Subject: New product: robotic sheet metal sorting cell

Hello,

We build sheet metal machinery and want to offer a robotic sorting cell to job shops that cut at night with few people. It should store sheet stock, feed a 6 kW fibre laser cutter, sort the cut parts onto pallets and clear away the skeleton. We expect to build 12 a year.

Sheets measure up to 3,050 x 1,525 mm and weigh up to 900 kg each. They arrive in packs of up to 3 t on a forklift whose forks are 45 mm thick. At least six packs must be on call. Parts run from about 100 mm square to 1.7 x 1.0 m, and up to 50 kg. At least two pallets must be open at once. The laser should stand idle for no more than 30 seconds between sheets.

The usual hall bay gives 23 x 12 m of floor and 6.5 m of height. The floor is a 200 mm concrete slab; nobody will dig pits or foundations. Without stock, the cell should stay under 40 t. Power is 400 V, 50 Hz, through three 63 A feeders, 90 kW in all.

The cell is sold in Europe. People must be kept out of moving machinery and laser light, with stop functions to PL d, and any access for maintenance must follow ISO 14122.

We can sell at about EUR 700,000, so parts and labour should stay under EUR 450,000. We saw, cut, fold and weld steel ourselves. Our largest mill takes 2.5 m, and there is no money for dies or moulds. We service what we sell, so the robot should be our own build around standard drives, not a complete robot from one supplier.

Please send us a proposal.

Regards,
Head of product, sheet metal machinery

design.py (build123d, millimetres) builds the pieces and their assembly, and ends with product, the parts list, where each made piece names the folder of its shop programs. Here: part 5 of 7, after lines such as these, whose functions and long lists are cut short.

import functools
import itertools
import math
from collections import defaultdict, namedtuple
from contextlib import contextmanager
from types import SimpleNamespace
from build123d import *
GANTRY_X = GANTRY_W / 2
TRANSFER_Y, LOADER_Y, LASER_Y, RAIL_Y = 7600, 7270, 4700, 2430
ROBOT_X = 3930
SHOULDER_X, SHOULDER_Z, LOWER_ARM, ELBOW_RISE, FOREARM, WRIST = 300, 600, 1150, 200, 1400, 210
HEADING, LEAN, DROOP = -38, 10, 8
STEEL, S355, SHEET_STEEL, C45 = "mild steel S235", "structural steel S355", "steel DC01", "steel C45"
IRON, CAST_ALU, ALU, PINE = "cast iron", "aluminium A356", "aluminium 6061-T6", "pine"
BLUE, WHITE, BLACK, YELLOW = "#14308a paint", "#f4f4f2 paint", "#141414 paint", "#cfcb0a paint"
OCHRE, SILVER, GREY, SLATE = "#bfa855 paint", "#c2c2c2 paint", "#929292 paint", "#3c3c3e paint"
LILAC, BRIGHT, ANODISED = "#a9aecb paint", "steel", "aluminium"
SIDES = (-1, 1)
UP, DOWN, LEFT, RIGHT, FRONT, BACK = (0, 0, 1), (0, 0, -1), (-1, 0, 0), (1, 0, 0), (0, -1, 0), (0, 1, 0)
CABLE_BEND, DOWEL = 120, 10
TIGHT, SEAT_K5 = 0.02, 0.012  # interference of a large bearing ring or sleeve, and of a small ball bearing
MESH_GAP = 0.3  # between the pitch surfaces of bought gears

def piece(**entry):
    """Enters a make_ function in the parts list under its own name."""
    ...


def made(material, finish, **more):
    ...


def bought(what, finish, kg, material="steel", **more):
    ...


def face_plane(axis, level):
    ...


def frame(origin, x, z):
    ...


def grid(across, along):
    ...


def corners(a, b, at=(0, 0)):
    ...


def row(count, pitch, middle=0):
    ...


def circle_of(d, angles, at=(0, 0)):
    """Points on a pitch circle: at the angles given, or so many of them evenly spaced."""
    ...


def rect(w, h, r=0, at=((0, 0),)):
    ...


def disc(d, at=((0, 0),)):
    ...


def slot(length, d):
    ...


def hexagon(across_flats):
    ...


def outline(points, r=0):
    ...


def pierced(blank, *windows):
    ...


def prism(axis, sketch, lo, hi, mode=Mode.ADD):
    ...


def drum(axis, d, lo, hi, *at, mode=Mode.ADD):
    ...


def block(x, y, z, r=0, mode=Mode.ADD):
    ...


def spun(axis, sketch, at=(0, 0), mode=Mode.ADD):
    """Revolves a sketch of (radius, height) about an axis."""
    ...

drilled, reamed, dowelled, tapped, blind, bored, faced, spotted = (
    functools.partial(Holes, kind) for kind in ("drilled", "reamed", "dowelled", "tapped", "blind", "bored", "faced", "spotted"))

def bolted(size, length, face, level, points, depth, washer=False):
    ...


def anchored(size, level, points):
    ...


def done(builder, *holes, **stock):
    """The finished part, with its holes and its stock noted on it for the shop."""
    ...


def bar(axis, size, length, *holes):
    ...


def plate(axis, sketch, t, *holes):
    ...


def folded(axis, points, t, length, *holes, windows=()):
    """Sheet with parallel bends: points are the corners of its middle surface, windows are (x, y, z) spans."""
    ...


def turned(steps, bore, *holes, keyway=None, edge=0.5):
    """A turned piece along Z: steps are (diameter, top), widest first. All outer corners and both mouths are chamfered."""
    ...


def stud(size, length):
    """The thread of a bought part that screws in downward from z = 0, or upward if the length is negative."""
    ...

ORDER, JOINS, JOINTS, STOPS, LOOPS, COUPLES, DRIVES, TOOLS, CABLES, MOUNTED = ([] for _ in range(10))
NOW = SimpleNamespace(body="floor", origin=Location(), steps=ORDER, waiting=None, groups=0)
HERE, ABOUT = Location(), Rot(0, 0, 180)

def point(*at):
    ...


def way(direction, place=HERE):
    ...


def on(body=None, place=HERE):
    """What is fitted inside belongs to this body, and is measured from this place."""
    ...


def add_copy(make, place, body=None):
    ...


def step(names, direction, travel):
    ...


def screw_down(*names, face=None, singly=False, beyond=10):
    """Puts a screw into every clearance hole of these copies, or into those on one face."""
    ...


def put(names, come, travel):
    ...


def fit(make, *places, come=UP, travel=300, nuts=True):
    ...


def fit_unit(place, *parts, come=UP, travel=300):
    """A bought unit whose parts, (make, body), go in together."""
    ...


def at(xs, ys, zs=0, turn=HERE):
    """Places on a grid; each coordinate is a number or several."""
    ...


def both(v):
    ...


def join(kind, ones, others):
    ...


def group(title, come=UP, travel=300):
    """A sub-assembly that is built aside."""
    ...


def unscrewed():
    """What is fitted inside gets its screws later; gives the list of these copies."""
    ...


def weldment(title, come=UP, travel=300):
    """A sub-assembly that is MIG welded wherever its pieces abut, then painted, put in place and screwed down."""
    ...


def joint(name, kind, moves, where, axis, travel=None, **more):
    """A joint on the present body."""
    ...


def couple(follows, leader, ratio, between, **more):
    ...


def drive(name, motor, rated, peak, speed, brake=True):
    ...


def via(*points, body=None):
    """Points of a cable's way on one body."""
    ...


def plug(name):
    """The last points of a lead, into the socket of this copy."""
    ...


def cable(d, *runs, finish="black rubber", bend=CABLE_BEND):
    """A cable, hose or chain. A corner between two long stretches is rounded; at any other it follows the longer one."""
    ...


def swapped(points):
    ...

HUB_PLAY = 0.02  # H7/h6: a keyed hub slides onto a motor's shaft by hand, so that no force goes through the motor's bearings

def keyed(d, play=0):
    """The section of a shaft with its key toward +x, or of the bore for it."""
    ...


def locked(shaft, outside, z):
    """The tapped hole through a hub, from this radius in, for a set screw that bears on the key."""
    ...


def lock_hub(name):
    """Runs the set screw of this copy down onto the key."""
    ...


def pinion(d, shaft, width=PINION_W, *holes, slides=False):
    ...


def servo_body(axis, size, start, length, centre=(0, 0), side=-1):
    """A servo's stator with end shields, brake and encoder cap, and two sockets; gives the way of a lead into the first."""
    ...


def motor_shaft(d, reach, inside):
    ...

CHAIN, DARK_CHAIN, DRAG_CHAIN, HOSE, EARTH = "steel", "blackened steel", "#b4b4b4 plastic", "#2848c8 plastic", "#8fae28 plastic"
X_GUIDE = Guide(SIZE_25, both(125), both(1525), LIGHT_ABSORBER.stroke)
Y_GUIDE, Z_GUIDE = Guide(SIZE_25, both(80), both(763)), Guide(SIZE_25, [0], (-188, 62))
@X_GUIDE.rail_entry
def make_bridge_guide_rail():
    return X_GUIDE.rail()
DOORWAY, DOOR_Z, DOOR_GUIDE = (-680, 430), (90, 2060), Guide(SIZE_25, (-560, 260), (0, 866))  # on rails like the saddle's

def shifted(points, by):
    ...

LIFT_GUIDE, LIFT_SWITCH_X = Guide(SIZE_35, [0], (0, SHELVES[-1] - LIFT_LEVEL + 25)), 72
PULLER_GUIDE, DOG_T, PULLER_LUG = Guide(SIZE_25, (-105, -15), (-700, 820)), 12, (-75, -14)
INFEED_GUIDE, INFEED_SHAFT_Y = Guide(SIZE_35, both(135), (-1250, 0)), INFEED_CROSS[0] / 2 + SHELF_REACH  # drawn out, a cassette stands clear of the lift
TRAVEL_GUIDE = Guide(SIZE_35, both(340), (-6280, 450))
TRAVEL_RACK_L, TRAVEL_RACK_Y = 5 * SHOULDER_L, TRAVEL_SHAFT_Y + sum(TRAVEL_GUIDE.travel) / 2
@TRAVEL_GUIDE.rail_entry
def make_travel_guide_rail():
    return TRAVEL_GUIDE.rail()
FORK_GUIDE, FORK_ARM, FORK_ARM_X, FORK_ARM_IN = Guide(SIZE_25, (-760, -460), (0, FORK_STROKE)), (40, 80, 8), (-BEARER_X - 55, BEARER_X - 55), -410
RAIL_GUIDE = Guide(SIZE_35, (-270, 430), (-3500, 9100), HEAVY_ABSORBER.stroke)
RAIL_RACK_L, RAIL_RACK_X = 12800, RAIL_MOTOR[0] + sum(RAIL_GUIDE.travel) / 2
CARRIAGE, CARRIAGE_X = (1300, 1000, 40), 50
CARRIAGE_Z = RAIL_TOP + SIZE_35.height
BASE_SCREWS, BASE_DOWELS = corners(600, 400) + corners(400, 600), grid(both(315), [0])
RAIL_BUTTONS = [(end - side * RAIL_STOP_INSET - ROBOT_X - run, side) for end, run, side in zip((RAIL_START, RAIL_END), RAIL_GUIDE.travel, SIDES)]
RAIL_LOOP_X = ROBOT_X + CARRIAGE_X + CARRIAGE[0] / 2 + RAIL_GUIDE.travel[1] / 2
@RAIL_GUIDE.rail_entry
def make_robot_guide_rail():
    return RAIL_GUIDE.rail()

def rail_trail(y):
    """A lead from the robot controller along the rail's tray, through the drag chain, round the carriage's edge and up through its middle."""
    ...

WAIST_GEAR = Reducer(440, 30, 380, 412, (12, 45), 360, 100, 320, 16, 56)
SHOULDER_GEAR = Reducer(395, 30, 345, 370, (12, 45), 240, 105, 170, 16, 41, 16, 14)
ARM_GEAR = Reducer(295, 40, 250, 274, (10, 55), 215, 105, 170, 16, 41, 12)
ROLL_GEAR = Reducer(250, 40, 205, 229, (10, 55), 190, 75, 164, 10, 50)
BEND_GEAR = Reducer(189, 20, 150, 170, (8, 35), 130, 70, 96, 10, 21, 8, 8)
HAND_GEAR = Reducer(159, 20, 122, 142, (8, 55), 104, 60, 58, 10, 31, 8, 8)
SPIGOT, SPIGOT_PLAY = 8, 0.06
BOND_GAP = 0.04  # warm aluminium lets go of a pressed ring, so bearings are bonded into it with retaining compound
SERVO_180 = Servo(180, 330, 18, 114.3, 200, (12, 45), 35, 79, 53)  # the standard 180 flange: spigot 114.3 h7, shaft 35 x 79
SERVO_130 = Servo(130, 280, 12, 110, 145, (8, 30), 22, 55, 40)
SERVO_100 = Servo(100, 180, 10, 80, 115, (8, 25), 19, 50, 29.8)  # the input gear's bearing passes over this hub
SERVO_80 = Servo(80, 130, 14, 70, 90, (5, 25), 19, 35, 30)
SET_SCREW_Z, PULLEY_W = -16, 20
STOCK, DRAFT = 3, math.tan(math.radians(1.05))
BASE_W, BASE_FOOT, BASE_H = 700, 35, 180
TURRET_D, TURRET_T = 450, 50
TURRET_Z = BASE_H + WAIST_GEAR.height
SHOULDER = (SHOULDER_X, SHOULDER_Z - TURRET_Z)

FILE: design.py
TURRET_SCREWS = circle_of(WAIST_GEAR.out_pcd, (74, 90, 106, 122, -74, -90, -106, -122))
WAIST_MOTOR, WAIST_WHEEL, WAIST_SPACER, PINION_BORE, RECESS = (-130, 0), 200, (228, 32), 70, 4
SPACER_SCREWS = corners(60, 160)
# The first gears of J1 and J4 run in grease, in rooms that the reducers' centre tubes seal from the cable ways. Each has a port to fill and one to vent.
WAIST_TUBE, WAIST_PORTS, ROLL_TUBE, ROLL_SEAL = 66, grid([20], both(85)), 60, (75, 8)
GEAR_FACE, MOTOR_FACE = -140, 80  # the two ends of the shoulder's and the elbow's barrel
ARM_HALF, ARM_SEAT, ARM_WEB, ARM_COVER_PCD = 70, 66, 40, 246
ARM_HUB_ROOM = 134  # its radius leaves a wall that feeds the cover's rim while the casting freezes
ROLL_BACK, ROLL_FRONT, ROLL_OFFSET, ROLL_WHEEL = -165, 170, 72, 110
GEAR_CASE, GEAR_CASE_RIM, GEAR_ROOM, INPUT_BEARING = (198, 44), 4, (188, 27), (30, 47, 9)
GEAR_CASE_X, ROLL_PORT, ROLL_PILOT = ROLL_FRONT + 1 - SPIGOT, (148, 131), 142
JUNCTION, JUNCTION_SCREWS = (-55, ELBOW_RISE), grid([0], both(72))
FOREARM_X = ROLL_FRONT + ROLL_GEAR.height
BELT_SPAN, PULLEYS, PULLEY_Y = 225, (51, 76.5), 190
HEAD_X = FOREARM - FOREARM_X - BELT_SPAN
CHEEK_W, CHEEK_T, WRIST_HALF = 200, 20, 85
CHEEK_Y = (-WRIST_HALF - 5, WRIST_HALF + BEND_GEAR.height)
CHEEK_SCREWS, CHEEK_DOWELS = (176, row(9, 25, 180)), (176, both(55))
COVER_SCREWS, COVER_H = [(-100, 0), (-150, 0)], 36
HAND_PLATE, TOOL_FLANGE = (164, 20), (160, 30)
HAND_FACE = WRIST - TOOL_FLANGE[1] - HAND_GEAR.height - HAND_PLATE[1]
TRUNNION_SCREWS = circle_of(120, 4)
FLANGE_SCREWS, FLANGE_DOWEL, FLANGE_RECESS = circle_of(125, 6), [(62.5, 0)], (80, 8)  # ISO 9409-1-125-6-M10, with its recess 80 H7


def case_screws(gear, centre=(0, 0)):
    return circle_of(gear.case_pcd, gear.case_count, centre)


def output_screws(gear, centre=(0, 0)):
    return circle_of(gear.out_pcd, gear.out_count, centre)


def reducer_case(gear):
    with BuildPart() as p:
        drum("Z", gear.body - SPIGOT_PLAY, 1 - SPIGOT, gear.height - 5)
        drum("Z", gear.flange, 0, gear.flange_t)
        chamfer(p.edges().filter_by(GeomType.CIRCLE).group_by(Axis.Z)[0], 1)
        drum("Z", gear.output + 0.1, -SPIGOT, gear.height, mode=Mode.SUBTRACT)
        return done(p, bolted(*gear.case_screw, "+Z", gear.flange_t, case_screws(gear), gear.flange_t))


def reducer_output(gear, *holes, rounds=()):
    """rounds: its centre gear, centre tube and pilot, as (diameter, from, to)."""
    with BuildPart() as p:
        drum("Z", gear.output - SPIGOT_PLAY, 0, gear.height)
        chamfer(p.edges().filter_by(GeomType.CIRCLE), 1)
        for sizes in rounds:
            drum("Z", *sizes)
        drum("Z", gear.bore, -80, gear.height + 80, mode=Mode.SUBTRACT)
        return done(p, *holes or [tapped(gear.out_screw, "+Z", gear.height, output_screws(gear), 30)])


def input_gear(servo, d, tip):
    """Slides onto the motor's keyed shaft as far as its end, and is locked there; it reaches down to z = -tip."""
    with BuildPart() as p:
        drum("Z", servo.hub, -10, -min(tip, servo.reach + 10))
        drum("Z", d, -servo.reach / 2, -tip)
        prism("Z", keyed(servo.shaft, HUB_PLAY), 0, -servo.reach, Mode.SUBTRACT)
        return done(p, locked(servo.shaft, servo.hub / 2, SET_SCREW_Z))


def servo_case(servo):
    with BuildPart() as p:
        prism("Z", rect(servo.frame, servo.frame, servo.frame / 6), 0, servo.flange_t)
        drum("Z", servo.pilot - SPIGOT_PLAY, -3, 0)
        socket = servo_body("Z", servo.frame, servo.flange_t, servo.length - servo.flange_t)
        drum("Z", servo.shaft + 0.1, -3, 30, mode=Mode.SUBTRACT)
        drum("Z", servo.frame / 2 + 1, 24.9, servo.length / 2 + 0.1, mode=Mode.SUBTRACT)
        return done(p, bolted(*servo.screw, "+Z", servo.flange_t, circle_of(servo.pcd, 4), servo.flange_t, washer=servo.frame <= 100), socket=socket)


def servo_rotor(servo):
    with BuildPart() as p:
        add(motor_shaft(servo.shaft, servo.reach, 30))
        drum("Z", servo.frame / 2, 25, servo.length / 2)
        return done(p)


def gear_seat(gear, face, level, centre):
    return bored(gear.body, face, level, [centre], SPIGOT), blind(gear.case_screw[0], face, level, case_screws(gear, centre), 19)


def servo_seat(servo, face, level, centre, wall):
    return bored(servo.pilot, face, level, [centre], wall), tapped(servo.screw[0], face, level, circle_of(servo.pcd, 4, centre), wall)


def ring(outer, inner, width):
    with BuildPart() as p:
        prism("Z", pierced(disc(outer), disc(inner)), 0, width)
        return done(p)


OVAL, FULL = [(1, 0), (0.92, 0.38), (0.71, 0.71), (0.38, 0.92)], [(1, 0), (0.975, 0.45), (0.8, 0.8), (0.45, 0.975)]


def flow(axis, rows, wall=0, quarter=FULL):
    """Lofts round-cornered sections into the part being built. Rows: (level, middle a, middle b, width a, width b)."""
    sections = []
    for level, a, b, wide, high in rows:
        round_trip = [(x * c - y * s, x * s + y * c) for c, s in ((1, 0), (0, 1), (-1, 0), (0, -1)) for x, y in quarter]
        with BuildSketch() as section:
            with BuildLine():
                Spline(*[(a + x * (wide / 2 - wall), b + y * (high / 2 - wall)) for x, y in round_trip[2:] + round_trip[:2]], periodic=True)
            make_face()
        sections.append(face_plane(axis, level) * section.sketch.face())
    loft(sections)


def draft_end(face, level, half):
    """Cuts the part being built back to a roof, so that a face which stands along the pull (Y) leaves the sand."""
    sign, far = int(face[0] + "1"), half + 20
    roof = [(sign * (half - abs(y)) * DRAFT + level, y) for y in (-far, 0, far)] + [(level + sign * 60, far), (level + sign * 60, -far)]
    prism("Z" if face[1] == "X" else "X", outline(roof if face[1] == "X" else swapped(roof)), -600, 600, Mode.SUBTRACT)


def lathe_outline(points, r=0):
    """A sketch to revolve: the points, closed along the axis, with the corners away from the axis rounded."""
    with BuildSketch() as sketch:
        add(outline([(0, points[0][1]), *points, (0, points[-1][1])]))
        if r:
            fillet(sketch.vertices().filter_by(lambda v: v.X > 1), r)
    return sketch.sketch


def casting(shell, core, pull, parting, *holes):
    with BuildPart() as p:
        add(shell.part)
        add(core.part, mode=Mode.SUBTRACT)
        return done(p, *holes, kind="cast", shell=shell.part, core=core.part, pull=pull, parting=parting, allowance=2 * STOCK + 2)


def barrel_outside(gear, centre):
    r = (gear.flange + 21) / 2
    spun("Y", lathe_outline([(r, GEAR_FACE - STOCK), (r + 5, 0), (r + 2, 45), (r - 10, 70), (128, MOTOR_FACE + STOCK)]), centre)


def barrel_room(gear, centre):
    r = gear.body / 2
    spun("Y", lathe_outline([(r - 7, GEAR_FACE - 40), (r - 3, GEAR_FACE + 34), (r + 21, GEAR_FACE + 54), (r + 21, 30), (r - 7, MOTOR_FACE - 22),
                             (52, MOTOR_FACE - 22), (48, MOTOR_FACE + 40)], 5), centre)


@made(IRON, BLACK)
def make_arm_base():
    with BuildPart() as shell:
        extrude(Plane.XY.offset(-STOCK) * rect(BASE_W, BASE_W, 130), amount=BASE_FOOT + 2 * STOCK, taper=3)
        spun("Z", lathe_outline([(280, BASE_FOOT), (262, BASE_FOOT + 18), (236, BASE_H - 40), (230, BASE_H + STOCK)]))
    with BuildPart() as core:
        spun("Z", lathe_outline([(246, -40), (250, -STOCK), (246, BASE_FOOT), (218, BASE_H - 56), (187, BASE_H - 36), (183, BASE_H + 40)], 5))
    return casting(shell, core, "+Z", -STOCK,
                   faced(890, "-Z", 0, [(0, 0)], 10), faced(470, "+Z", BASE_H, [(0, 0)], 10), *gear_seat(WAIST_GEAR, "+Z", BASE_H, (0, 0)),
                   spotted(40, "+Z", BASE_FOOT, BASE_SCREWS + BASE_DOWELS, 8), bolted(20, 70, "+Z", BASE_FOOT, BASE_SCREWS, BASE_FOOT),
                   reamed(DOWEL, "+Z", BASE_FOOT, BASE_DOWELS, BASE_FOOT))


TURRET_NECK = [(20, 135, 0, 140, 190), (90, 155, 0, 160, 170), (170, 215, -15, 230, 170), (270, 280, -25, 270, 170)]


@made(IRON, WHITE)
def make_turret():
    with BuildPart() as shell:
        spun("Z", lathe_outline([(TURRET_D / 2, -10 - RECESS), (TURRET_D / 2, TURRET_T + 10)]))
        draft_end("-Z", -1.5 - RECESS, TURRET_D / 2)
        draft_end("+Z", TURRET_T + 2, TURRET_D / 2)
        flow("Z", TURRET_NECK)
        barrel_outside(SHOULDER_GEAR, SHOULDER)
    with BuildPart() as core:
        barrel_room(SHOULDER_GEAR, SHOULDER)
        flow("Z", [(TURRET_T, 140, 0, 140, 170), *TURRET_NECK[1:]], 22)
    return casting(shell, core, "+Y", 0,
                   faced(SHOULDER_GEAR.flange + 35, "-Y", GEAR_FACE, [SHOULDER], 10), *gear_seat(SHOULDER_GEAR, "-Y", GEAR_FACE, SHOULDER),
                   faced(300, "+Y", MOTOR_FACE, [SHOULDER], 10), *servo_seat(SERVO_180, "+Y", MOTOR_FACE, SHOULDER, 24),
                   faced(TURRET_D + 10, "-Z", -RECESS, [(0, 0)], 10), bored(WAIST_GEAR.output, "-Z", -RECESS, [(0, 0)], RECESS),
                   bored(WAIST_WHEEL + 8, "-Z", 0, [(0, 0)], 22), bored(WAIST_TUBE, "-Z", 0, [(0, 0)], 58), bored(PINION_BORE, "-Z", 0, [WAIST_MOTOR], TURRET_T - 4),
                   bored(236, "+Z", TURRET_T + 7, [WAIST_MOTOR], 7), bored(SERVO_180.pilot, "+Z", TURRET_T, [WAIST_MOTOR], 6),
                   blind(12, "+Z", TURRET_T, shifted(SPACER_SCREWS, WAIST_MOTOR), 30),
                   spotted(28, "+Z", TURRET_T, TURRET_SCREWS, 8), bolted(16, 70, "+Z", TURRET_T, TURRET_SCREWS, TURRET_T),
                   spotted(20, "+Z", TURRET_T, WAIST_PORTS, 8), tapped(10, "+Z", TURRET_T, WAIST_PORTS, TURRET_T - 22))


@made(ALU, ANODISED)
def make_waist_motor_spacer():
    """The motor's face is z = 0; the spigot goes into the turret."""
    t = WAIST_SPACER[1]
    return turned([WAIST_SPACER, (SERVO_180.pilot - SPIGOT_PLAY, t + 5)], PINION_BORE,
                  bored(SERVO_180.pilot, "-Z", 0, [(0, 0)], RECESS), tapped(12, "-Z", 0, circle_of(SERVO_180.pcd, 4), t),
                  spotted(20, "-Z", 13, SPACER_SCREWS, 13), bolted(12, 45, "-Z", 13, SPACER_SCREWS, t - 13))


@bought("grease nipple M10 with sealing cap", "zinc steel", 0.012, threads=stud(10, 10))
def make_grease_nipple():
    with BuildPart() as p:
        drum("Z", 10, -10, 0)
        prism("Z", hexagon(13), 0, 5)
        drum("Z", 6.5, 5, 13)
        return done(p)


LOWER_ARM_ROWS = [(40, 0, 0, 250, 116), (230, 0, 0, 236, 122), (480, 0, 0, 206, 124), (730, 0, 0, 188, 124), (960, 0, 0, 196, 120), (LOWER_ARM - 40, 0, 0, 224, 116)]


@made(CAST_ALU, WHITE)
def make_lower_arm():
    hubs, raw = [(0, 0), (LOWER_ARM, 0)], ARM_HALF + STOCK
    with BuildPart() as shell:
        flow("X", LOWER_ARM_ROWS)
        for hub in hubs:
            spun("Z", lathe_outline([(140, -raw), (153, 8 - raw), (156, 0), (153, raw - 8), (140, raw)]), hub)
    with BuildPart() as core:
        flow("X", [(*r[:4], r[4] - 22) for r in LOWER_ARM_ROWS], 16)
        for hub in hubs:
            spun("Z", lathe_outline([(106, -raw - 35), (110, 26 - raw), (ARM_HUB_ROOM, 28 - raw), (ARM_HUB_ROOM, ARM_WEB - 2),
                                     (42, ARM_WEB - 2), (38, raw + 35)], 5), hub)
    ends = list(zip((SHOULDER_GEAR, ARM_GEAR), hubs))
    bolts = [p for end in ends for p in output_screws(*end)]
    return casting(shell, core, "+Z", 0,
                   faced(300, "+Z", ARM_HALF, hubs, 10), *[bored(gear.output, "+Z", ARM_HALF, [hub], ARM_HALF - ARM_SEAT) for gear, hub in ends],
                   faced(300, "-Z", -ARM_HALF, hubs, 10), blind(6, "-Z", -ARM_HALF, [p for hub in hubs for p in circle_of(ARM_COVER_PCD, 4, hub)], 12),
                   spotted(32, "-Z", ARM_WEB, bolts, 6), bolted(16, 50, "-Z", ARM_WEB, bolts, ARM_SEAT - ARM_WEB, washer=True))


@made(SHEET_STEEL, SLATE)
def make_arm_cover():
    return plate("Z", disc(274), 3, bolted(6, 12, "+Z", 3, circle_of(ARM_COVER_PCD, 4), 3))


@made(CAST_ALU, WHITE)
def make_elbow_housing():
    roll, motor = (0, ELBOW_RISE), (ROLL_OFFSET, ELBOW_RISE)
    with BuildPart() as shell:
        spun("X", lathe_outline([(136, ROLL_BACK - 10), (136, 20), (129, ROLL_FRONT + 10)]), roll)
        draft_end("-X", ROLL_BACK - STOCK, 136)
        draft_end("+X", ROLL_FRONT + STOCK, 136)
        barrel_outside(ARM_GEAR, (0, 0))
    with BuildPart() as core:
        barrel_room(ARM_GEAR, (0, 0))
        spun("X", outline([(0, ROLL_BACK + 20), (116, ROLL_BACK + 20), (121, ROLL_BACK + 26), (116, ROLL_FRONT - 50), (96, ROLL_FRONT - 34),
                           (96, ROLL_FRONT + 60), (0, ROLL_FRONT + 110)]), roll)
    return casting(shell, core, "+Y", 0,
                   faced(330, "-Y", GEAR_FACE, [(0, 0)], 10), *gear_seat(ARM_GEAR, "-Y", GEAR_FACE, (0, 0)),
                   bored(172, "+Y", MOTOR_FACE + 4, [(0, 0)], 4), *servo_seat(SERVO_130, "+Y", MOTOR_FACE, (0, 0), 24),
                   faced(280, "+X", ROLL_FRONT, [roll], 10), bored(GEAR_CASE[0], "+X", ROLL_FRONT, [roll], 38),
                   bored(ROLL_GEAR.body, "+X", ROLL_FRONT, [roll], ROLL_FRONT - GEAR_CASE_X + GEAR_CASE_RIM), gear_seat(ROLL_GEAR, "+X", ROLL_FRONT, roll)[1],
                   tapped(10, "+Z", ELBOW_RISE + ROLL_PORT[1], [(ROLL_PORT[0], 0)], 33), tapped(10, "+Y", ROLL_PORT[1], [(ROLL_PORT[0], ELBOW_RISE)], 33),
                   faced(280, "-X", ROLL_BACK, [roll], 10), bored(SERVO_100.pilot, "-X", ROLL_BACK, [motor], 22),
                   blind(8, "-X", ROLL_BACK, circle_of(SERVO_100.pcd, 4, motor), 18), bored(40, "-X", ROLL_BACK, [(-12, ELBOW_RISE)], 22),
                   tapped(6, "-X", ROLL_BACK, [(JUNCTION[0] + a, JUNCTION[1] + b) for a, b in JUNCTION_SCREWS], 20))


@made(ALU, ANODISED)
def make_roll_gear_case():
    """Closes the gear room of J4 and bears the pinion next to its mesh; the reducer's spigot holds its rim down."""
    d, length = GEAR_CASE
    return turned([(ROLL_GEAR.body - 0.4, GEAR_CASE_RIM), (d - SPIGOT_PLAY, length)], ROLL_SEAL[0],
                  bored(GEAR_ROOM[0], "-Z", 0, [(0, 0)], GEAR_ROOM[1]), bored(INPUT_BEARING[1] + BOND_GAP, "+Z", length, [(0, ROLL_OFFSET)], length - GEAR_ROOM[1]),
                  *[drilled(6, face, d / 2, [(0, GEAR_CASE_X - ROLL_PORT[0])], 6) for face in ("+X", "+Y")])


FOREARM_ROWS = [(-12, 0, 0, 192, 192), (60, 0, 0, 188, 188), (240, 0, 0, 170, 170), (540, 0, 0, 150, 148), (780, 0, 0, 156, 142), (HEAD_X, 0, 0, 172, 150)]


@made(CAST_ALU, WHITE)
def make_forearm():
    near, far, head = CHEEK_Y[0] - STOCK, CHEEK_Y[1] + STOCK, (HEAD_X, 0)
    with BuildPart() as shell:
        flow("X", FOREARM_ROWS, quarter=OVAL)
        draft_end("-X", -STOCK, 100)
        spun("Y", lathe_outline([(102, near), (105, 0), (101, far)]), head)
    with BuildPart() as core:
        flow("X", [(34, 0, 0, 184, 184), *FOREARM_ROWS[2:]], 15, OVAL)
        spun("X", outline([(0, -100), (68, -60), (68, 60), (0, 60)]))
        spun("Y", lathe_outline([(71, near - 35), (74, near + 30), (88, near + 44), (88, far - 44), (74, far - 30), (71, far + 35)], 5), head)
    ends = (("-Y", CHEEK_Y[0]), ("+Y", CHEEK_Y[1]))
    return casting(shell, core, "+Y", 0,
                   *[faced(220, *end, [head], 10) for end in ends], *[blind(8, *end, circle_of(*CHEEK_SCREWS, head), 18) for end in ends],
                   *[dowelled(DOWEL, *end, circle_of(*CHEEK_DOWELS, head), 16) for end in ends],
                   faced(240, "-X", 0, [(0, 0)], 10), bored(ROLL_PILOT, "-X", 0, [(0, 0)], SPIGOT), blind(10, "-X", 0, swapped(output_screws(ROLL_GEAR)), 23))


@made(CAST_ALU, WHITE)
def make_wrist_housing():
    raw, bolts = WRIST_HALF + STOCK, output_screws(BEND_GEAR)
    with BuildPart() as shell:
        spun("X", lathe_outline([(80, 0), (83, HAND_FACE + 10)]))
        draft_end("+X", HAND_FACE + STOCK, 85)
        spun("Y", lathe_outline([(82, -raw), (89, 7 - raw), (92, 0), (89, raw - 4), (82, raw + 3)]))
    with BuildPart() as core:
        spun("Y", lathe_outline([(58.5, -raw - 30), (61, 24 - raw), (76, 34 - raw), (76, WRIST_HALF - 22)], 5))
        spun("X", outline([(0, 0), (56, 0), (56, HAND_FACE + 40), (0, HAND_FACE + 75)]))
    return casting(shell, core, "+Y", 0,
                   faced(190, "+Y", raw, [(0, 0)], 10), bored(BEND_GEAR.output, "+Y", raw, [(0, 0)], STOCK),
                   faced(190, "-Y", -WRIST_HALF, [(0, 0)], 10), bored(125 + BOND_GAP, "-Y", -WRIST_HALF, [(0, 0)], 13),
                   spotted(20, "-Y", WRIST_HALF - 20, bolts, 5), bolted(10, 35, "-Y", WRIST_HALF - 20, bolts, 20, washer=True),
                   faced(180, "+X", HAND_FACE, [(0, 0)], 10), blind(8, "+X", HAND_FACE, case_screws(HAND_GEAR), 18))


def cheek(*holes):
    """A side of the wrist fork: its inner face is z = 0, the wrist's axis its origin."""
    return plate("Z", Pos(-BELT_SPAN / 2, 0) * slot(BELT_SPAN, CHEEK_W), CHEEK_T, *holes, tapped(6, "-Z", 0, COVER_SCREWS, CHEEK_T),
                 bolted(8, 35, "+Z", CHEEK_T, circle_of(*CHEEK_SCREWS, (-BELT_SPAN, 0)), CHEEK_T), reamed(DOWEL, "-Z", 0, circle_of(*CHEEK_DOWELS, (-BELT_SPAN, 0)), CHEEK_T))


@made(ALU, WHITE)
def make_drive_cheek():
    sliding = SERVO_100._replace(pilot=SERVO_100.pilot + 1)  # the motor shifts half a millimetre each way to tension the belt
    return cheek(bored(INPUT_BEARING[1] + BOND_GAP, "-Z", 0, [(0, 0)], CHEEK_T), bored(BEND_GEAR.body, "-Z", 0, [(0, 0)], SPIGOT),
                 tapped(8, "-Z", 0, case_screws(BEND_GEAR), CHEEK_T), *servo_seat(sliding, "-Z", 0, (-BELT_SPAN, 0), CHEEK_T))


@made(ALU, WHITE)
def make_support_cheek():
    return cheek(bored(100 + SPIGOT_PLAY, "-Z", 0, [(0, 0)], CHEEK_T), tapped(6, "-Z", 0, TRUNNION_SCREWS, CHEEK_T),
                 drilled(80, "-Z", 0, [(-BELT_SPAN, 0)], CHEEK_T))


@made(C45, "blackened steel")
def make_wrist_trunnion():
    return turned([(136, 8), (100 + TIGHT, 46)], 70, bolted(6, 25, "-Z", 0, TRUNNION_SCREWS, 8))


@made("PA12", "#2c2c2e plastic")
def make_wrist_cover():
    shape = Pos(-BELT_SPAN / 2, 0)
    with BuildPart() as room:
        prism("Z", shape * slot(BELT_SPAN, 144), 0, COVER_H - 3)
        fillet(room.edges().group_by(Axis.Z)[-1], 15)
    with BuildPart() as p:
        prism("Z", shape * slot(BELT_SPAN, 150), 0, COVER_H)
        fillet(p.edges().group_by(Axis.Z)[-1], 18)
        add(room.part, mode=Mode.SUBTRACT)
        drum("Z", 16, 0, COVER_H, *COVER_SCREWS)
        return done(p, bolted(6, 50, "+Z", COVER_H, COVER_SCREWS, COVER_H), kind="printed")


@made(ALU, ANODISED)
def make_hand_motor_plate():
    t = HAND_PLATE[1]
    return turned([HAND_PLATE], SERVO_80.pilot, drilled(9, "+Z", t, case_screws(HAND_GEAR), t),
                  bored(HAND_GEAR.body, "+Z", t, [(0, 0)], SPIGOT), tapped(5, "+Z", t - SPIGOT, circle_of(SERVO_80.pcd, 4), t - SPIGOT))


@made(C45, "blackened steel")
def make_tool_flange():
    t, bolts, (recess, deep) = TOOL_FLANGE[1] + RECESS, output_screws(HAND_GEAR), FLANGE_RECESS
    seat = t - deep - 11
    return turned([(TOOL_FLANGE[0], t)], 30, bored(HAND_GEAR.output, "-Z", 0, [(0, 0)], RECESS), bored(recess, "+Z", t, [(0, 0)], deep),
                  blind(10, "+Z", t, FLANGE_SCREWS, 22), reamed(DOWEL, "+Z", t, FLANGE_DOWEL, t),
                  spotted(18, "+Z", seat, bolts, 11), bolted(10, 35, "+Z", seat, bolts, seat - RECESS))


SEALED = "with main bearings, lip seal and O-ring"
WAIST_REDUCER, ARM_REDUCER = f"hollow cycloidal reducer size 320C, 150:1, with sealed centre tube, {SEALED}", f"cycloidal reducer size 380N, 185:1, {SEALED}"
ROLL_REDUCER, BEND_REDUCER = f"hollow cycloidal reducer size 100C, 200:1, with sealed centre tube, {SEALED}", f"cycloidal reducer size 80N, 129:1, {SEALED}"
SHOULDER_REDUCER, HAND_REDUCER = f"cycloidal reducer size 700N, 203.52:1, {SEALED}", f"cycloidal reducer size 42N, 141:1, {SEALED}"
BRAKED = "with shaft seal, 24 V brake and absolute encoder"
MOTOR_180, MOTOR_130 = f"AC servo motor 400 V 7.5 kW, 48 Nm, to 3000 rpm, {BRAKED}", f"AC servo motor 400 V 5 kW, 21 Nm, {BRAKED}"
MOTOR_100, MOTOR_80 = f"AC servo motor 400 V 1.5 kW, 4.8 Nm, {BRAKED}", f"AC servo motor 400 V 1 kW, 3.2 Nm, {BRAKED}"


@bought(WAIST_REDUCER, BLACK, 18)
def make_waist_reducer():
    return reducer_case(WAIST_GEAR)


@bought(WAIST_REDUCER, BRIGHT, 62)
def make_waist_reducer_output():
    return reducer_output(WAIST_GEAR, tapped(16, "+Z", WAIST_GEAR.height, TURRET_SCREWS, 30),
                          rounds=[(d, WAIST_GEAR.height, WAIST_GEAR.height + h) for d, h in ((WAIST_WHEEL, 20), (WAIST_TUBE - SPIGOT_PLAY, TURRET_T - 1))])


@bought(WAIST_REDUCER, BRIGHT, 0.4)
def make_waist_input_gear():
    return input_gear(SERVO_180, -2 * WAIST_MOTOR[0] - WAIST_WHEEL - 2 * MESH_GAP, TURRET_T + WAIST_SPACER[1] - 1)


@bought(ARM_REDUCER, SLATE, 15)
def make_arm_reducer():
    return reducer_case(ARM_GEAR)


@bought(ARM_REDUCER, BRIGHT, 27)
def make_arm_reducer_output():
    return reducer_output(ARM_GEAR)


@bought(SHOULDER_REDUCER, SLATE, 55)
def make_shoulder_reducer():
    return reducer_case(SHOULDER_GEAR)


@bought(SHOULDER_REDUCER, BRIGHT, 40)
def make_shoulder_reducer_output():
    return reducer_output(SHOULDER_GEAR)


@bought(SHOULDER_REDUCER, BRIGHT, 2.8)
def make_shoulder_input_gear():
    return input_gear(SERVO_180, SHOULDER_GEAR.bore - 1, MOTOR_FACE - GEAR_FACE + 90)


@bought(ARM_REDUCER, BRIGHT, 2.6)
def make_elbow_input_gear():
    return input_gear(SERVO_130, ARM_GEAR.bore - 1, MOTOR_FACE - GEAR_FACE + 90)


@bought(ROLL_REDUCER, SLATE, 6)
def make_roll_reducer():
    return reducer_case(ROLL_GEAR)


@bought(ROLL_REDUCER, BRIGHT, 13.5)
def make_roll_reducer_output():
    bolts, sunk = output_screws(ROLL_GEAR), ROLL_GEAR.height - 35
    return reducer_output(ROLL_GEAR, drilled(18, "-Z", 0, bolts, sunk), bolted(10, 55, "-Z", sunk, bolts, 35),
                          rounds=[(ROLL_WHEEL, -30, 0), (ROLL_TUBE, -54, 0), (ROLL_PILOT - SPIGOT_PLAY, ROLL_GEAR.height, ROLL_GEAR.height + SPIGOT - 1)])


@bought(ROLL_REDUCER, BRIGHT, 1.05)
def make_roll_input_gear():
    shoulder, tip = ROLL_BACK + GEAR_ROOM[1] - GEAR_CASE_X, ROLL_BACK + 10 - ROLL_FRONT
    shaft = input_gear(SERVO_100, 22, -tip)
    with BuildPart() as p:
        add(shaft)
        drum("Z", INPUT_BEARING[0] + SEAT_K5, shoulder, shoulder + 12)
        drum("Z", 2 * ROLL_OFFSET - ROLL_WHEEL - 2 * MESH_GAP, tip, shoulder)
        return done(p, *shaft.holes)


@bought("radial lip seal 60 x 75 x 8, NBR in a steel case", BLACK, 0.03)
def make_roll_seal():
    return ring(ROLL_SEAL[0] + 0.1, ROLL_TUBE, ROLL_SEAL[1])


@bought(BEND_REDUCER, SLATE, 3.5)
def make_bend_reducer():
    return reducer_case(BEND_GEAR)


@bought(BEND_REDUCER, BRIGHT, 5.8)
def make_bend_reducer_output():
    return reducer_output(BEND_GEAR)


@bought(BEND_REDUCER, BRIGHT, 0.25)
def make_bend_input_gear():
    with BuildPart() as p:
        drum("Z", BEND_GEAR.bore - 1, -SPIGOT, 60)
        drum("Z", INPUT_BEARING[0] + SEAT_K5, -CHEEK_T - 5, -SPIGOT)
        prism("Z", keyed(SERVO_100.shaft), -SERVO_100.reach, -CHEEK_T - 5)
        return done(p)


@bought(HAND_REDUCER, SLATE, 2.6)
def make_hand_reducer():
    return reducer_case(HAND_GEAR)


@bought(HAND_REDUCER, BRIGHT, 3.4)
def make_hand_reducer_output():
    return reducer_output(HAND_GEAR)


@bought(HAND_REDUCER, BRIGHT, 0.25)
def make_hand_input_gear():
    return input_gear(SERVO_80, HAND_GEAR.bore - 1, 70)


@bought(MOTOR_180, BLACK, 29)
def make_servo_180():
    return servo_case(SERVO_180)


@bought(MOTOR_180, BRIGHT, 7)
def make_rotor_180():
    return servo_rotor(SERVO_180)


@bought(MOTOR_130, BLACK, 13)
def make_servo_130():
    return servo_case(SERVO_130)


@bought(MOTOR_130, BRIGHT, 2)
def make_rotor_130():
    return servo_rotor(SERVO_130)


@bought(MOTOR_100, BLACK, 4.6)
def make_servo_100():
    return servo_case(SERVO_100)


@bought(MOTOR_100, BRIGHT, 1)
def make_rotor_100():
    return servo_rotor(SERVO_100)


@bought(MOTOR_80, BLACK, 2.7)
def make_servo_80():
    return servo_case(SERVO_80)


@bought(MOTOR_80, BRIGHT, 0.5)
def make_rotor_80():
    return servo_rotor(SERVO_80)


@bought("sealed ball bearing 61906, 30 x 47 x 9", BRIGHT, 0.028)
def make_input_bearing_outer():
    return ring(INPUT_BEARING[1], 38.6, INPUT_BEARING[2])


@bought("sealed ball bearing 61906, 30 x 47 x 9", BRIGHT, 0.022)
def make_input_bearing_inner():
    return ring(38.5, INPUT_BEARING[0], INPUT_BEARING[2])


@bought("sealed ball bearing 61820, 100 x 125 x 13", BRIGHT, 0.17)
def make_wrist_bearing_outer():
    return ring(125, 112.6, 13)


@bought("sealed ball bearing 61820, 100 x 125 x 13", BRIGHT, 0.15)
def make_wrist_bearing_inner():
    return ring(112.5, 100, 13)


def pulley(d):
    """Its set screw lies sunk in a tooth gap."""
    return pinion(d + 2 * MESH_GAP, SERVO_100.shaft, PULLEY_W, locked(SERVO_100.shaft, d / 2, 0), slides=True)


@bought("timing pulley 32-5M-15", ANODISED, 0.1, "aluminium")
def make_motor_pulley():
    return pulley(PULLEYS[0])


@bought("timing pulley 48-5M-15", ANODISED, 0.22, "aluminium")
def make_wrist_pulley():
    return pulley(PULLEYS[1])


def belt_outline(small, large):
    lean = math.degrees(math.asin((large - small) / 2 / BELT_SPAN))
    (a, b), (c, d) = circle_of(small, both(90 + lean), (-BELT_SPAN, 0)), circle_of(large, both(90 + lean))
    with BuildSketch() as sketch:
        with BuildLine():
            ThreePointArc(a, (-BELT_SPAN - small / 2, 0), b)
            Line(b, d)
            ThreePointArc(d, (large / 2, 0), c)
            Line(c, a)
        make_face()
    return sketch.sketch


@bought("timing belt 650-5M-15", "black rubber", 0.05, "rubber")
def make_wrist_belt():
    with BuildPart() as p:
        prism("Z", pierced(belt_outline(PULLEYS[0] + 7, PULLEYS[1] + 7), belt_outline(*PULLEYS)), *both(7.5))
        return done(p)


@bought("harness junction box with keyed sockets", BLACK, 1.5, "aluminium")
def make_junction_box():
    with BuildPart() as p:
        prism("Z", rect(140, 170, 12), 0, 5)
        prism("Z", rect(140, 120, 16), 0, 170)
        fillet(p.edges().group_by(Axis.Z)[-1], 10)
        prism("Z", rect(130, 110, 12), 0, 160, Mode.SUBTRACT)
        return done(p, bolted(6, 25, "+Z", 5, JUNCTION_SCREWS, 5))


# The gripper's sizes are measured down from the top of its beam.
HEAD_SPAN, GRIPPER_BEAM_T, CYLINDER_L, HEAD_STROKE, CUP_SQUARE, GRIPPER_H = 480, 20, 500, 150, 220, 750
CYLINDER_SCREWS, CUP_PLATE_SCREWS, CUP_PLATE_T = corners(70, 110), grid([0], both(30)), 12
CUP_PLATE_Z = -GRIPPER_BEAM_T - CYLINDER_L - 20
EJECTOR_X, EJECTOR_SCREWS, EJECTOR_PORTS = 130, grid([0], both(35)), row(4, 24)
HEAD_CYLINDER = "guided air cylinder, bore 63, stroke 150, with rod lock and reed switches"


@made(ALU, LILAC)
def make_gripper_beam():
    """Its recess centres it on the tool flange's rim, and the dowel turns it."""
    t, heads = GRIPPER_BEAM_T, both(HEAD_SPAN / 2)
    return plate("Z", rect(HEAD_SPAN + 160, 180, 30), t, bolted(10, 35, "-Z", 0, FLANGE_SCREWS, t - RECESS), reamed(DOWEL, "-Z", 0, FLANGE_DOWEL, t - RECESS),
                 bored(TOOL_FLANGE[0] + 0.2, "+Z", t, [(0, 0)], RECESS),
                 bolted(8, 35, "+Z", t, [(x + a, b) for x in heads for a, b in CYLINDER_SCREWS], t),
                 bolted(8, 30, "+Z", t, [(x + a, b) for x in both(EJECTOR_X) for a, b in EJECTOR_SCREWS], t))


@piece(bought="ISO2338 10x30")
def make_dowel():
    with BuildPart() as p:
        drum("Z", DOWEL, 0, 30)
        return done(p)


@bought(HEAD_CYLINDER, LILAC, 7, "aluminium")
def make_head_cylinder():
    with BuildPart() as p:
        prism("Z", pierced(rect(110, 160, 10), rect(12, 10, at=corners(110, 60))), -CYLINDER_L, 0)
        drum("Z", 20.1, -CYLINDER_L, -150, *grid([0], (-55, 0, 55)), mode=Mode.SUBTRACT)
        drum("Z", 63, -220 - HEAD_STROKE, -199, mode=Mode.SUBTRACT)
        return done(p, tapped(8, "+Z", 0, CYLINDER_SCREWS, 20))


@bought(HEAD_CYLINDER, BRIGHT, 3)
def make_head_piston():
    with BuildPart() as p:
        prism("Z", rect(80, 150, 8), -CYLINDER_L - 20, -CYLINDER_L)
        drum("Z", 20, -CYLINDER_L, -200, *grid([0], (-55, 0, 55)))
        drum("Z", 62.9, -220, -200)
        return done(p, tapped(8, "-Z", -CYLINDER_L - 20, CUP_PLATE_SCREWS, 18))


@made(ALU, LILAC)
def make_cup_spider():
    tip, waist = CUP_SQUARE / 2 + 40, 55
    arm = [(waist, 0), (tip, tip - 45), (tip - 45, tip)]
    star = [(x * c - y * s, x * s + y * c) for c, s in ((1, 0), (0, 1), (-1, 0), (0, -1)) for x, y in arm]
    return plate("Z", outline(star, 16), CUP_PLATE_T, bolted(8, 30, "-Z", 0, CUP_PLATE_SCREWS, CUP_PLATE_T),
                 tapped(12, "-Z", 0, corners(CUP_SQUARE, CUP_SQUARE), CUP_PLATE_T))


def suction_cup(d, length):
    """A cup on a sprung stem that hangs from a stud."""
    with BuildPart() as p:
        spun("Z", outline([(0, 12), (6, 12), (6, 0), (14, 0), (14, -12), (11, -12), (11, 50 - length), (16, 50 - length), (16, 24 - length),
                           (d / 2 - 6, 12 - length), (d / 2, -length), (d / 2 - 4, -length), (d / 2 - 12, 6 - length), (0, 8 - length)]))
        return done(p)


@bought("nitrile suction cup 80 with a tread for oiled sheet, on a spring stem M12", SLATE, 0.35, threads=stud(12, -12))
def make_sorting_cup():
    return suction_cup(80, GRIPPER_H + CUP_PLATE_Z - CUP_PLATE_T)


@bought("24 V valve block with a 5/2 valve and four vacuum ejectors, each with its own valve, check valve and vacuum switch", "#1a2296 plastic", 0.9, "aluminium")
def make_ejector():
    with BuildPart() as p:
        prism("Z", rect(50, 100, 6), -90, 0)
        drum("Z", 20, -150, -90, *grid([0], EJECTOR_PORTS))
        return done(p, tapped(8, "+Z", 0, EJECTOR_SCREWS, 14))


def fit_servo(name, place, make_case, make_rotor, make_gear, travel, bearing_z=None):
    """A servo with its input gear, and that gear's own bearing if it has one; the place's Z points from the seat to the encoder."""
    with on(place=place):
        with unscrewed(), group(name, travel=travel):
            motor = fit_unit(HERE, (make_case, None), (make_rotor, name))
            if bearing_z:
                with group("input gear", come=DOWN, travel=80):
                    gear = put([add_copy(make_gear, HERE, name)], UP, 10)
                    join("press", fit_unit(Pos(0, 0, bearing_z), (make_input_bearing_outer, None), (make_input_bearing_inner, name), travel=-bearing_z)[1:], gear)
            else:
                gear = put([add_copy(make_gear, HERE, name)], DOWN, 80)
            lock_hub(gear[0])
        screw_down(motor[0])
        joint(name, "hinge", name, (0, 0, 0), UP)
    return motor, gear[0]


def geared(name, servo, output, ratio, rated, peak, speed):
    """Rated is the motor's torque times the ratio times 0.8, or what the reducer or the wrist may carry if that is less."""
    couple(f"{name} rotor", name, ratio, [servo[1], output], unit=True)
    drive(name, servo[0], rated, peak, speed)


def build_arm():
    with on("carriage", Pos(ROBOT_X, RAIL_Y, CARRIAGE_Z + CARRIAGE[2])):
        join("press", fit(make_dowel, *[Pos(*p, -15) for p in BASE_DOWELS], travel=40), ["Robot carriage-1"])
        fit(make_arm_base)
        trails = [rail_trail(y) for y in (0, 20, -20)]
        joint("J1", "hinge", "turret", (0, 0, TURRET_Z), UP, (-160 - HEADING, 160 - HEADING))
        waist = put([add_copy(make_waist_reducer, Pos(0, 0, BASE_H)),
                     add_copy(make_waist_reducer_output, Pos(0, 0, BASE_H) * Rot(0, 0, HEADING), "turret")], UP, 100)[1]
        with on("turret", Pos(0, 0, TURRET_Z) * Rot(0, 0, HEADING)):
            fit(make_turret)
            fit(make_grease_nipple, *[Pos(*p, TURRET_T) for p in WAIST_PORTS], travel=30)
            seat = Pos(*WAIST_MOTOR, TURRET_T + WAIST_SPACER[1])
            fit(make_waist_motor_spacer, seat * Rot(180, 0, 0), travel=40)
            servo = fit_servo("J1 rotor", seat * Rot(0, 0, -90), make_servo_180, make_rotor_180, make_waist_input_gear, 100)
            geared("J1", servo, waist, 150, 3130, 7800, 85)
            cable(14, trails[0], via((-4, 0, 60), (0, 20, 130), (-14, 110, 240)), plug("Servo 180-1"))
            shoulder_lead = trails[1] + via((12, 12, 60), (30, 150, 260), (90, 300, 320))
            riser = trails[2] + via((12, -12, 60), (0, -60, 260), (10, -180, 420))
            with on(place=Pos(SHOULDER[0], 0, SHOULDER[1])):
                build_lower_arm(riser)
            cable(14, shoulder_lead, plug("Servo 180-2"))

def build_lower_arm(riser):
    gear_place, motor_place = frame((0, GEAR_FACE, 0), UP, FRONT), frame((0, MOTOR_FACE, 0), RIGHT, BACK)
    middle = GEAR_FACE - ARM_GEAR.height - ARM_SEAT
    lean = Rot(0, LEAN, 0)
    joint("J2", "hinge", "lower arm", (0, middle, 0), FRONT, (-75 + LEAN, 30 + LEAN))
    output = put([add_copy(make_shoulder_reducer, gear_place), add_copy(make_shoulder_reducer_output, lean * gear_place, "lower arm")], FRONT, 100)[1]
    geared("J2", fit_servo("J2 rotor", motor_place, make_servo_180, make_rotor_180, make_shoulder_input_gear, 330), output, 203.52, 7000, 17500, 70)
    elbow = lean * Pos(0, 0, LOWER_ARM) * Rot(0, DROOP - LEAN, 0)
    with on("lower arm", lean):
        with unscrewed():
            link, = fit(make_lower_arm, frame((0, middle, 0), UP, BACK), come=FRONT)
        joint("J3", "hinge", "elbow", (0, middle, LOWER_ARM), FRONT, (-80 + DROOP - LEAN, 85 + DROOP - LEAN))
        dress = riser + via((-220, -260, 260), (-170, -270, 650), (-220, -240, LOWER_ARM - 90))
    with on("elbow", elbow), group("elbow", come=BACK):
        fit(make_elbow_housing)
        output = put([add_copy(make_arm_reducer, gear_place), add_copy(make_arm_reducer_output, Rot(0, LEAN - DROOP, 0) * gear_place, "lower arm")], FRONT, 100)[1]
    screw_down(link)
    with on("lower arm", lean):
        fit(make_arm_cover, *[frame((0, middle - ARM_HALF, z), UP, FRONT) for z in (0, LOWER_ARM)], come=FRONT)
    with on("elbow", elbow):
        geared("J3", fit_servo("J3 rotor", motor_place, make_servo_130, make_rotor_130, make_elbow_input_gear, 330), output, 185, 3100, 7700, 70)
        cable(24, dress, via((ROLL_BACK - 120, -90, 30), (ROLL_BACK - 100, -60, ELBOW_RISE - 60)))
        cable(12, via((ROLL_BACK - 100, -10, ELBOW_RISE - 60), (-240, 60, 40), (-180, 245, 0)), plug("Servo 130-1"))
        with on(place=Pos(0, 0, ELBOW_RISE)):
            build_forearm()


def build_forearm():
    joint("J4", "hinge", "forearm", (FOREARM_X, 0, 0), RIGHT, (-180, 180))
    with on(place=frame((GEAR_CASE_X, 0, 0), UP, LEFT)), group("roll gear case", come=DOWN, travel=80):
        gear_case = fit(make_roll_gear_case)
        join("press", fit(make_roll_seal, Pos(0, 0, GEAR_CASE[1] - ROLL_SEAL[1] - 1), travel=20), gear_case)
    join("glue", gear_case, ["Elbow housing-1"])
    for out in (UP, BACK):
        fit(make_grease_nipple, frame(Vector(ROLL_PORT[0], 0, 0) + Vector(out) * ROLL_PORT[1], RIGHT, out), come=out, travel=30)
    with on("forearm"), unscrewed(), group("forearm", come=RIGHT):
        fit(make_forearm, Pos(FOREARM_X, 0, 0))
        case, output = fit_unit(frame((ROLL_FRONT, 0, 0), UP, RIGHT), (make_roll_reducer, "elbow"), (make_roll_reducer_output, None), come=LEFT)
        screw_down(output)
    screw_down(case, singly=True)
    servo = fit_servo("J4 rotor", frame((ROLL_BACK, ROLL_OFFSET, 0), UP, LEFT), make_servo_100, make_rotor_100, make_roll_input_gear, 320,
                      bearing_z=ROLL_BACK + GEAR_ROOM[1] - GEAR_CASE_X)
    join("glue", ["Input bearing outer-1"], gear_case)
    geared("J4", servo, output, 200, 746, 1860, 82)
    fit(make_junction_box, frame((ROLL_BACK, JUNCTION[0], 0), BACK, LEFT), come=LEFT)
    with on(place=Pos(ROLL_BACK - 126, 0, 0)):
        cable(10, via((-14, -30, -60), (-9, 10, -115), (0, ROLL_OFFSET, -105), (0, ROLL_OFFSET, -62)))
    harness = [via((ROLL_BACK - 160, -12, z), (0, -8, z)) + via((FOREARM_X + 20, 0, z), (FOREARM - BELT_SPAN - 180, 0, z), body="forearm") for z in both(7)]
    hose = via((ROLL_BACK - 90, -55, 60), (ROLL_BACK - 20, -55, 175), (150, -40, 170))
    with on("forearm", Pos(FOREARM, 0, 0)):
        build_wrist(harness, hose)


def build_wrist(harness, hose):
    joint("J5", "hinge", "wrist", (0, 0, 0), BACK, (-95 - (90 - DROOP), 95 - (90 - DROOP)))
    bent, inward = Rot(0, 90 - DROOP, 0), frame((0, CHEEK_Y[1], 0), RIGHT, FRONT)
    drive_side, support_side = frame((0, CHEEK_Y[1], 0), RIGHT, BACK), frame((0, CHEEK_Y[0], 0), RIGHT, FRONT)
    for place, out in ((drive_side, BACK), (support_side, FRONT)):
        join("press", fit(make_dowel, *[place * Pos(*p, -14) for p in circle_of(*CHEEK_DOWELS, (-BELT_SPAN, 0))], come=out, travel=30), ["Forearm-1"])
    with group("wrist drive", come=BACK):
        side = add_copy(make_drive_cheek, drive_side)
        NOW.steps.append(step([side], way(BACK), 50))
        motor = fit_unit(Pos(-BELT_SPAN, 0, 0) * inward, (make_servo_100, None), (make_rotor_100, "J5 rotor"), come=FRONT, travel=80)
        output = put([add_copy(make_bend_reducer, inward), add_copy(make_bend_reducer_output, bent * inward, "wrist")], FRONT, 50)[1]
        with group("input gear", come=BACK, travel=130):
            gear = put([add_copy(make_bend_input_gear, inward, "J5 input")], BACK, 10)
            bearing = fit_unit(drive_side * Pos(0, 0, SPIGOT), (make_input_bearing_outer, None), (make_input_bearing_inner, "J5 input"), come=BACK, travel=60)
        with on("J5 input"):
            large = fit(make_wrist_pulley, frame((0, PULLEY_Y, 0), RIGHT, BACK), come=BACK, travel=40)
        with on("J5 rotor"):
            small = fit(make_motor_pulley, frame((-BELT_SPAN, PULLEY_Y, 0), RIGHT, BACK), come=BACK, travel=40)
        for hub in (*large, *small):
            lock_hub(hub)
        belt, = fit(make_wrist_belt, frame((0, PULLEY_Y, 0), RIGHT, BACK), come=BACK, travel=40)
    screw_down(side)
    join("press", gear, bearing[1:])
    join("glue", bearing[:1], [side])
    joint("J5 input", "hinge", "J5 input", (0, CHEEK_Y[1], 0), BACK)
    joint("J5 rotor", "hinge", "J5 rotor", (-BELT_SPAN, CHEEK_Y[1], 0), BACK)
    couple("J5 input", "J5", 129, [*gear, output], unit=True)
    couple("J5 rotor", "J5 input", PULLEYS[1] / PULLEYS[0], [*small, *large], belt=belt)
    drive("J5", motor, 746, 1860, 99)
    with on("wrist", bent):
        housing = fit(make_wrist_housing, come=FRONT)
    bearing = fit_unit(frame((0, -WRIST_HALF, 0), RIGHT, BACK), (make_wrist_bearing_outer, "wrist"), (make_wrist_bearing_inner, None), come=FRONT, travel=40)
    fit(make_support_cheek, support_side, come=FRONT)
    join("glue", bearing[:1], housing)
    join("press", bearing[1:], fit(make_wrist_trunnion, frame((0, CHEEK_Y[0] - CHEEK_T - 8, 0), RIGHT, BACK), come=FRONT))
    fit(make_wrist_cover, drive_side * Pos(0, 0, CHEEK_T), come=BACK)
    fit(make_wrist_cover, support_side * Pos(0, 0, CHEEK_T), come=FRONT)
    cable(8, harness[0], via((-BELT_SPAN - 110, 28, 0), (-BELT_SPAN - 62, 28, 0)))
    to_hand = harness[1] + via((-BELT_SPAN - 40, -45, 10), (-BELT_SPAN, -100, 20), (-170, -126, 30), (-80, -130, 28), (-15, -120, 5))
    hose += via((-600, -30, 150), (-250, -120, 190))
    with on("wrist", bent):
        cable(8, to_hand, via((0, -70, 0), (4, -48, -40), (11, -12, -50)))
        build_hand(hose)


def build_hand(hose):
    joint("J6", "hinge", "hand", (WRIST, 0, 0), RIGHT, (-360, 360))
    seat, twist = frame((HAND_FACE + HAND_PLATE[1], 0, 0), UP, RIGHT), Rot(0, 0, HEADING)
    with group("hand drive", come=RIGHT):
        fit(make_hand_motor_plate, frame((HAND_FACE, 0, 0), UP, RIGHT))
        servo = fit_servo("J6 rotor", frame((HAND_FACE, 0, 0), UP, LEFT), make_servo_80, make_rotor_80, make_hand_input_gear, 90)
    output = put([add_copy(make_hand_reducer, seat), add_copy(make_hand_reducer_output, seat * twist, "hand")], RIGHT, 80)[1]
    geared("J6", servo, output, 141, 368, 920, 124)
    with on("hand", seat * twist * Pos(0, 0, HAND_GEAR.height)):
        flange = fit(make_tool_flange, Pos(0, 0, -RECESS))
        join("press", fit(make_dowel, Pos(*FLANGE_DOWEL[0], TOOL_FLANGE[1] - 15), travel=40), flange)
        with on(place=Pos(0, 0, TOOL_FLANGE[1] - RECESS) * Rot(180, 0, 0)):
            build_gripper(hose)


def build_gripper(hose):
    with group("gripper", come=DOWN, travel=60):
        with unscrewed():
            beam, = fit(make_gripper_beam, Pos(0, 0, -GRIPPER_BEAM_T))
        fit(make_ejector, *at(both(EJECTOR_X), 0, -GRIPPER_BEAM_T), come=DOWN)
        for name, side in (("left head", -1), ("right head", 1)):
            with on(place=Pos(side * HEAD_SPAN / 2, 0, 0)):
                cylinder = fit_unit(Pos(0, 0, -GRIPPER_BEAM_T), (make_head_cylinder, None), (make_head_piston, name), come=DOWN)
                joint(name, "slide", name, (0, 0, CUP_PLATE_Z), DOWN, (0, HEAD_STROKE))
                STOPS.extend({"joint": name, "at": end, "between": cylinder} for end in (0, HEAD_STROKE))
                drive(name, cylinder, 1500, 1680, 300)  # 0.6 MPa on the rod side
                valve_x = side * (EJECTOR_X - HEAD_SPAN / 2)
                for z in (-220, -390):
                    cable(6, via((valve_x, -50, -95), (valve_x, -75, -130), (-side * 85, -55, z + 25), (-side * 55, -55, z)), finish=HOSE)
                ports = [via((valve_x, y, -170), (valve_x, y, -195), (-side * 270, side * 110 + y, -380)) for y in EJECTOR_PORTS]  # each hose bows out by the head's stroke
                with on(name):
                    fit(make_cup_spider, Pos(0, 0, CUP_PLATE_Z - CUP_PLATE_T), come=DOWN)
                    fit(make_sorting_cup, *at(both(CUP_SQUARE / 2), both(CUP_SQUARE / 2), CUP_PLATE_Z - CUP_PLATE_T), come=DOWN)
                    for port, lane, (y, x) in zip(ports, EJECTOR_PORTS, corners(CUP_SQUARE - 22, CUP_SQUARE - 22)):
                        cable(6, port, via((-side * 105, lane / 3, CUP_PLATE_Z - 40), (x / 2, y / 2, 60 - GRIPPER_H), (x, y, 38 - GRIPPER_H)), finish=HOSE)
        screw_down(beam, face="+Z")
    screw_down(beam, face="-Z")
    cable(16, hose, via((-120, -260, 120), (-EJECTOR_X, -150, -60), (-EJECTOR_X, -50, -65)))
    cable(8, via((25 - EJECTOR_X, 0, -80), (EJECTOR_X - 25, 0, -80)))
    # Each cup is switched by itself. Eight hold 2400 N at -60 kPa; with 50 kg the controller keeps to 10 m/s2, in a stop too.
    # Over the upper table the tool point reaches 2660 from the rail and the outer cups 3010; the sheet's far edge lies at 3033.
    TOOLS.append({"on": beam, "at": point(0, 0, -GRIPPER_H), "payload_kg": 50})


# ======================================================================================================================
# Pallets, scrap bin and floor ducts
# ======================================================================================================================

PALLET, PALLET_X, PALLET_Y, BOARD, BOARDS, BEAM_TIMBER = (1930, 1200), row(3, 2550, 8870), 600, (195, 22), 8, (90, 100)
BIN, BIN_AT, BIN_T = (3130, 1610, 680), (GANTRY_X, 1010), 4  # a whole skeleton drops in, with 35 to spare all round
NAIL, REAR_DUCT_AT = (3.4, 70), (5090, 7730)
MAIN_DUCT, MAIN_DUCT_AT, CROSS_DUCT, CROSS_DUCT_X, CROSS_DUCT_Y = (200, 100, 1400), (-440, 3840), (100, 40, 1690), (4920, 13850), 1115


@made(PINE, "#c98650 pine")
def make_pallet_board():
    return bar("Y", BOARD, PALLET[1])


@made(PINE, "#a8683a pine")
def make_pallet_runner():
    return bar("X", BEAM_TIMBER, PALLET[0])


@made(PINE, "#a8683a pine")
def make_skid_runner():
    return bar("X", BEAM_TIMBER, BIN[0])


@made(PINE, "#c98650 pine")
def make_skid_board():
    return bar("Y", BOARD, BIN[1])


@piece(bought="ring nail 3.4 x 70", finish="zinc steel", material="steel")
def make_nail():
    with BuildPart() as p:
        drum("Z", NAIL[0], -NAIL[1], 0)
        drum("Z", 7, -1, 0)
        return done(p)


@made(STEEL, GREY)
def make_bin_trough():
    half = (BIN[1] - BIN_T) / 2
    return folded("X", [(-half - 40, BIN[2]), (-half, BIN[2]), (-half, BIN_T / 2), (half, BIN_T / 2), (half, BIN[2]), (half + 40, BIN[2])], BIN_T, BIN[0] - 2 * BIN_T)


@made(STEEL, GREY)
def make_bin_end():
    return folded("Y", [(0, 0), (0, BIN[2]), (40, BIN[2])], BIN_T, BIN[1])


def floor_duct(w, h, length):
    half = [(w / 2 - 25, h), (w / 2 - 10, 1.5), (w / 2 + 25, 1.5)]
    return folded("Y", [*[(-x, z) for x, z in half[::-1]], *half], 3, length, anchored(10, 3, [(side * (w / 2 + 11), side * (length / 2 - 200)) for side in SIDES]))


@made(SHEET_STEEL, WHITE)
def make_main_duct():
    return floor_duct(*MAIN_DUCT)


@made(SHEET_STEEL, "#666666 paint")
def make_cross_duct():
    return floor_duct(*CROSS_DUCT)


def fit_pallet(place, make_runner, make_board, size, count):
    xs, ys = row(count, (size[0] - BOARD[0]) / (count - 1)), row(3, (size[1] - BEAM_TIMBER[0]) / 2)
    with on("floor", place), group("pallet"):
        MOUNTED.extend(fit(make_runner, *at(0, ys, BEAM_TIMBER[1] / 2)))
        boards = fit(make_board, *at(xs, 0, BEAM_TIMBER[1] + BOARD[1] / 2))
        fit(make_nail, *at(xs, ys, BEAM_TIMBER[1] + BOARD[1]), travel=80)
    return boards


def build_stores():
    for x in PALLET_X:
        fit_pallet(Pos(x, PALLET_Y, 0), make_pallet_runner, make_pallet_board, PALLET, BOARDS)
    boards = fit_pallet(Pos(*BIN_AT, 0), make_skid_runner, make_skid_board, BIN, 4)
    with on("floor", Pos(*BIN_AT, BEAM_TIMBER[1] + BOARD[1])), weldment("scrap bin"):
        join("rests", fit(make_bin_trough), boards)
        fit(make_bin_end, *[turn * Pos((BIN[0] - BIN_T) / 2, 0, 0) for turn in (HERE, ABOUT)])
    fit(make_main_duct, *at(MAIN_DUCT_AT[0], row(3, MAIN_DUCT[2] + 2, MAIN_DUCT_AT[1])), Pos(*REAR_DUCT_AT))
    fit(make_cross_duct, *at(CROSS_DUCT_X, CROSS_DUCT_Y))


# ======================================================================================================================
# Cabinets and supply units that stand on the floor, and the forklift that serves the cell
# ======================================================================================================================

def cabinet(w, d, h, plinth=80):
    """A closed body on a recessed plinth, in the part being built."""
    block(both(w / 2), both(d / 2), (plinth, h), 12)
    block(both(w / 2 - 20), both(d / 2 - 20), (0, plinth))


def door_seam(axis, level, w, h, centre):
    prism(axis, pierced(rect(w, h, at=[centre]), rect(w - 16, h - 16, at=[centre])), level - 6, level + 6, Mode.SUBTRACT)


def louvres(axis, level, w, count, centre):
    prism(axis, rect(w, 24, at=grid([centre[0]], row(count, 44, centre[1]))), level - 15, level + 15, Mode.SUBTRACT)


@bought("operator desk 24 V with touch panel, cell PLC terminal and two-channel stop button", SILVER, 70)
def make_operator_desk():
    with BuildPart() as p:
        prism("Y", outline([(-250, 0), (250, 0), (250, 1200), (60, 1200), (-250, 900)]), *both(290))
        door_seam("Y", -290, 420, 720, (0, 440))
        drum("Y", 70, -335, -290, (100, 980))
        return done(p)


@bought("safety and vision cabinet 400 V 10 A with safety PLC and 24 V 40 A supply", LILAC, 90)
def make_safety_cabinet():
    with BuildPart() as p:
        cabinet(400, 520, 1300)
        door_seam("X", -200, 460, 1140, (0, 690))
        louvres("Y", -260, 240, 5, (0, 1000))
        return done(p)


@bought("drive cabinet 400 V 63 A with main switch, fuses, contactors, PLC, servo drives, fan and air service unit", SILVER, 240)
def make_drive_cabinet():
    with BuildPart() as p:
        cabinet(440, 580, 1820)
        door_seam("X", -220, 520, 1660, (0, 950))
        drum("X", 60, -250, -220, (180, 1300))
        louvres("X", 220, 300, 6, (0, 1500))
        return done(p)


@bought("robot controller 400 V 25 A with seven servo drives, brake outputs and safe torque off", "#55555a paint", 180)
def make_robot_controller():
    with BuildPart() as p:
        block(both(270), both(395), (80, 1000), 12)
        for x, y in corners(440, 690):
            drum("X", 90, x - 20, x + 20, (y, 45))
        door_seam("X", 270, 730, 860, (0, 540))
        drum("X", 90, 270, 300, (-150, 600))
        louvres("Y", -395, 300, 5, (0, 400))
        drum("Y", 70, -420, -395, (-150, 720))
        return done(p)
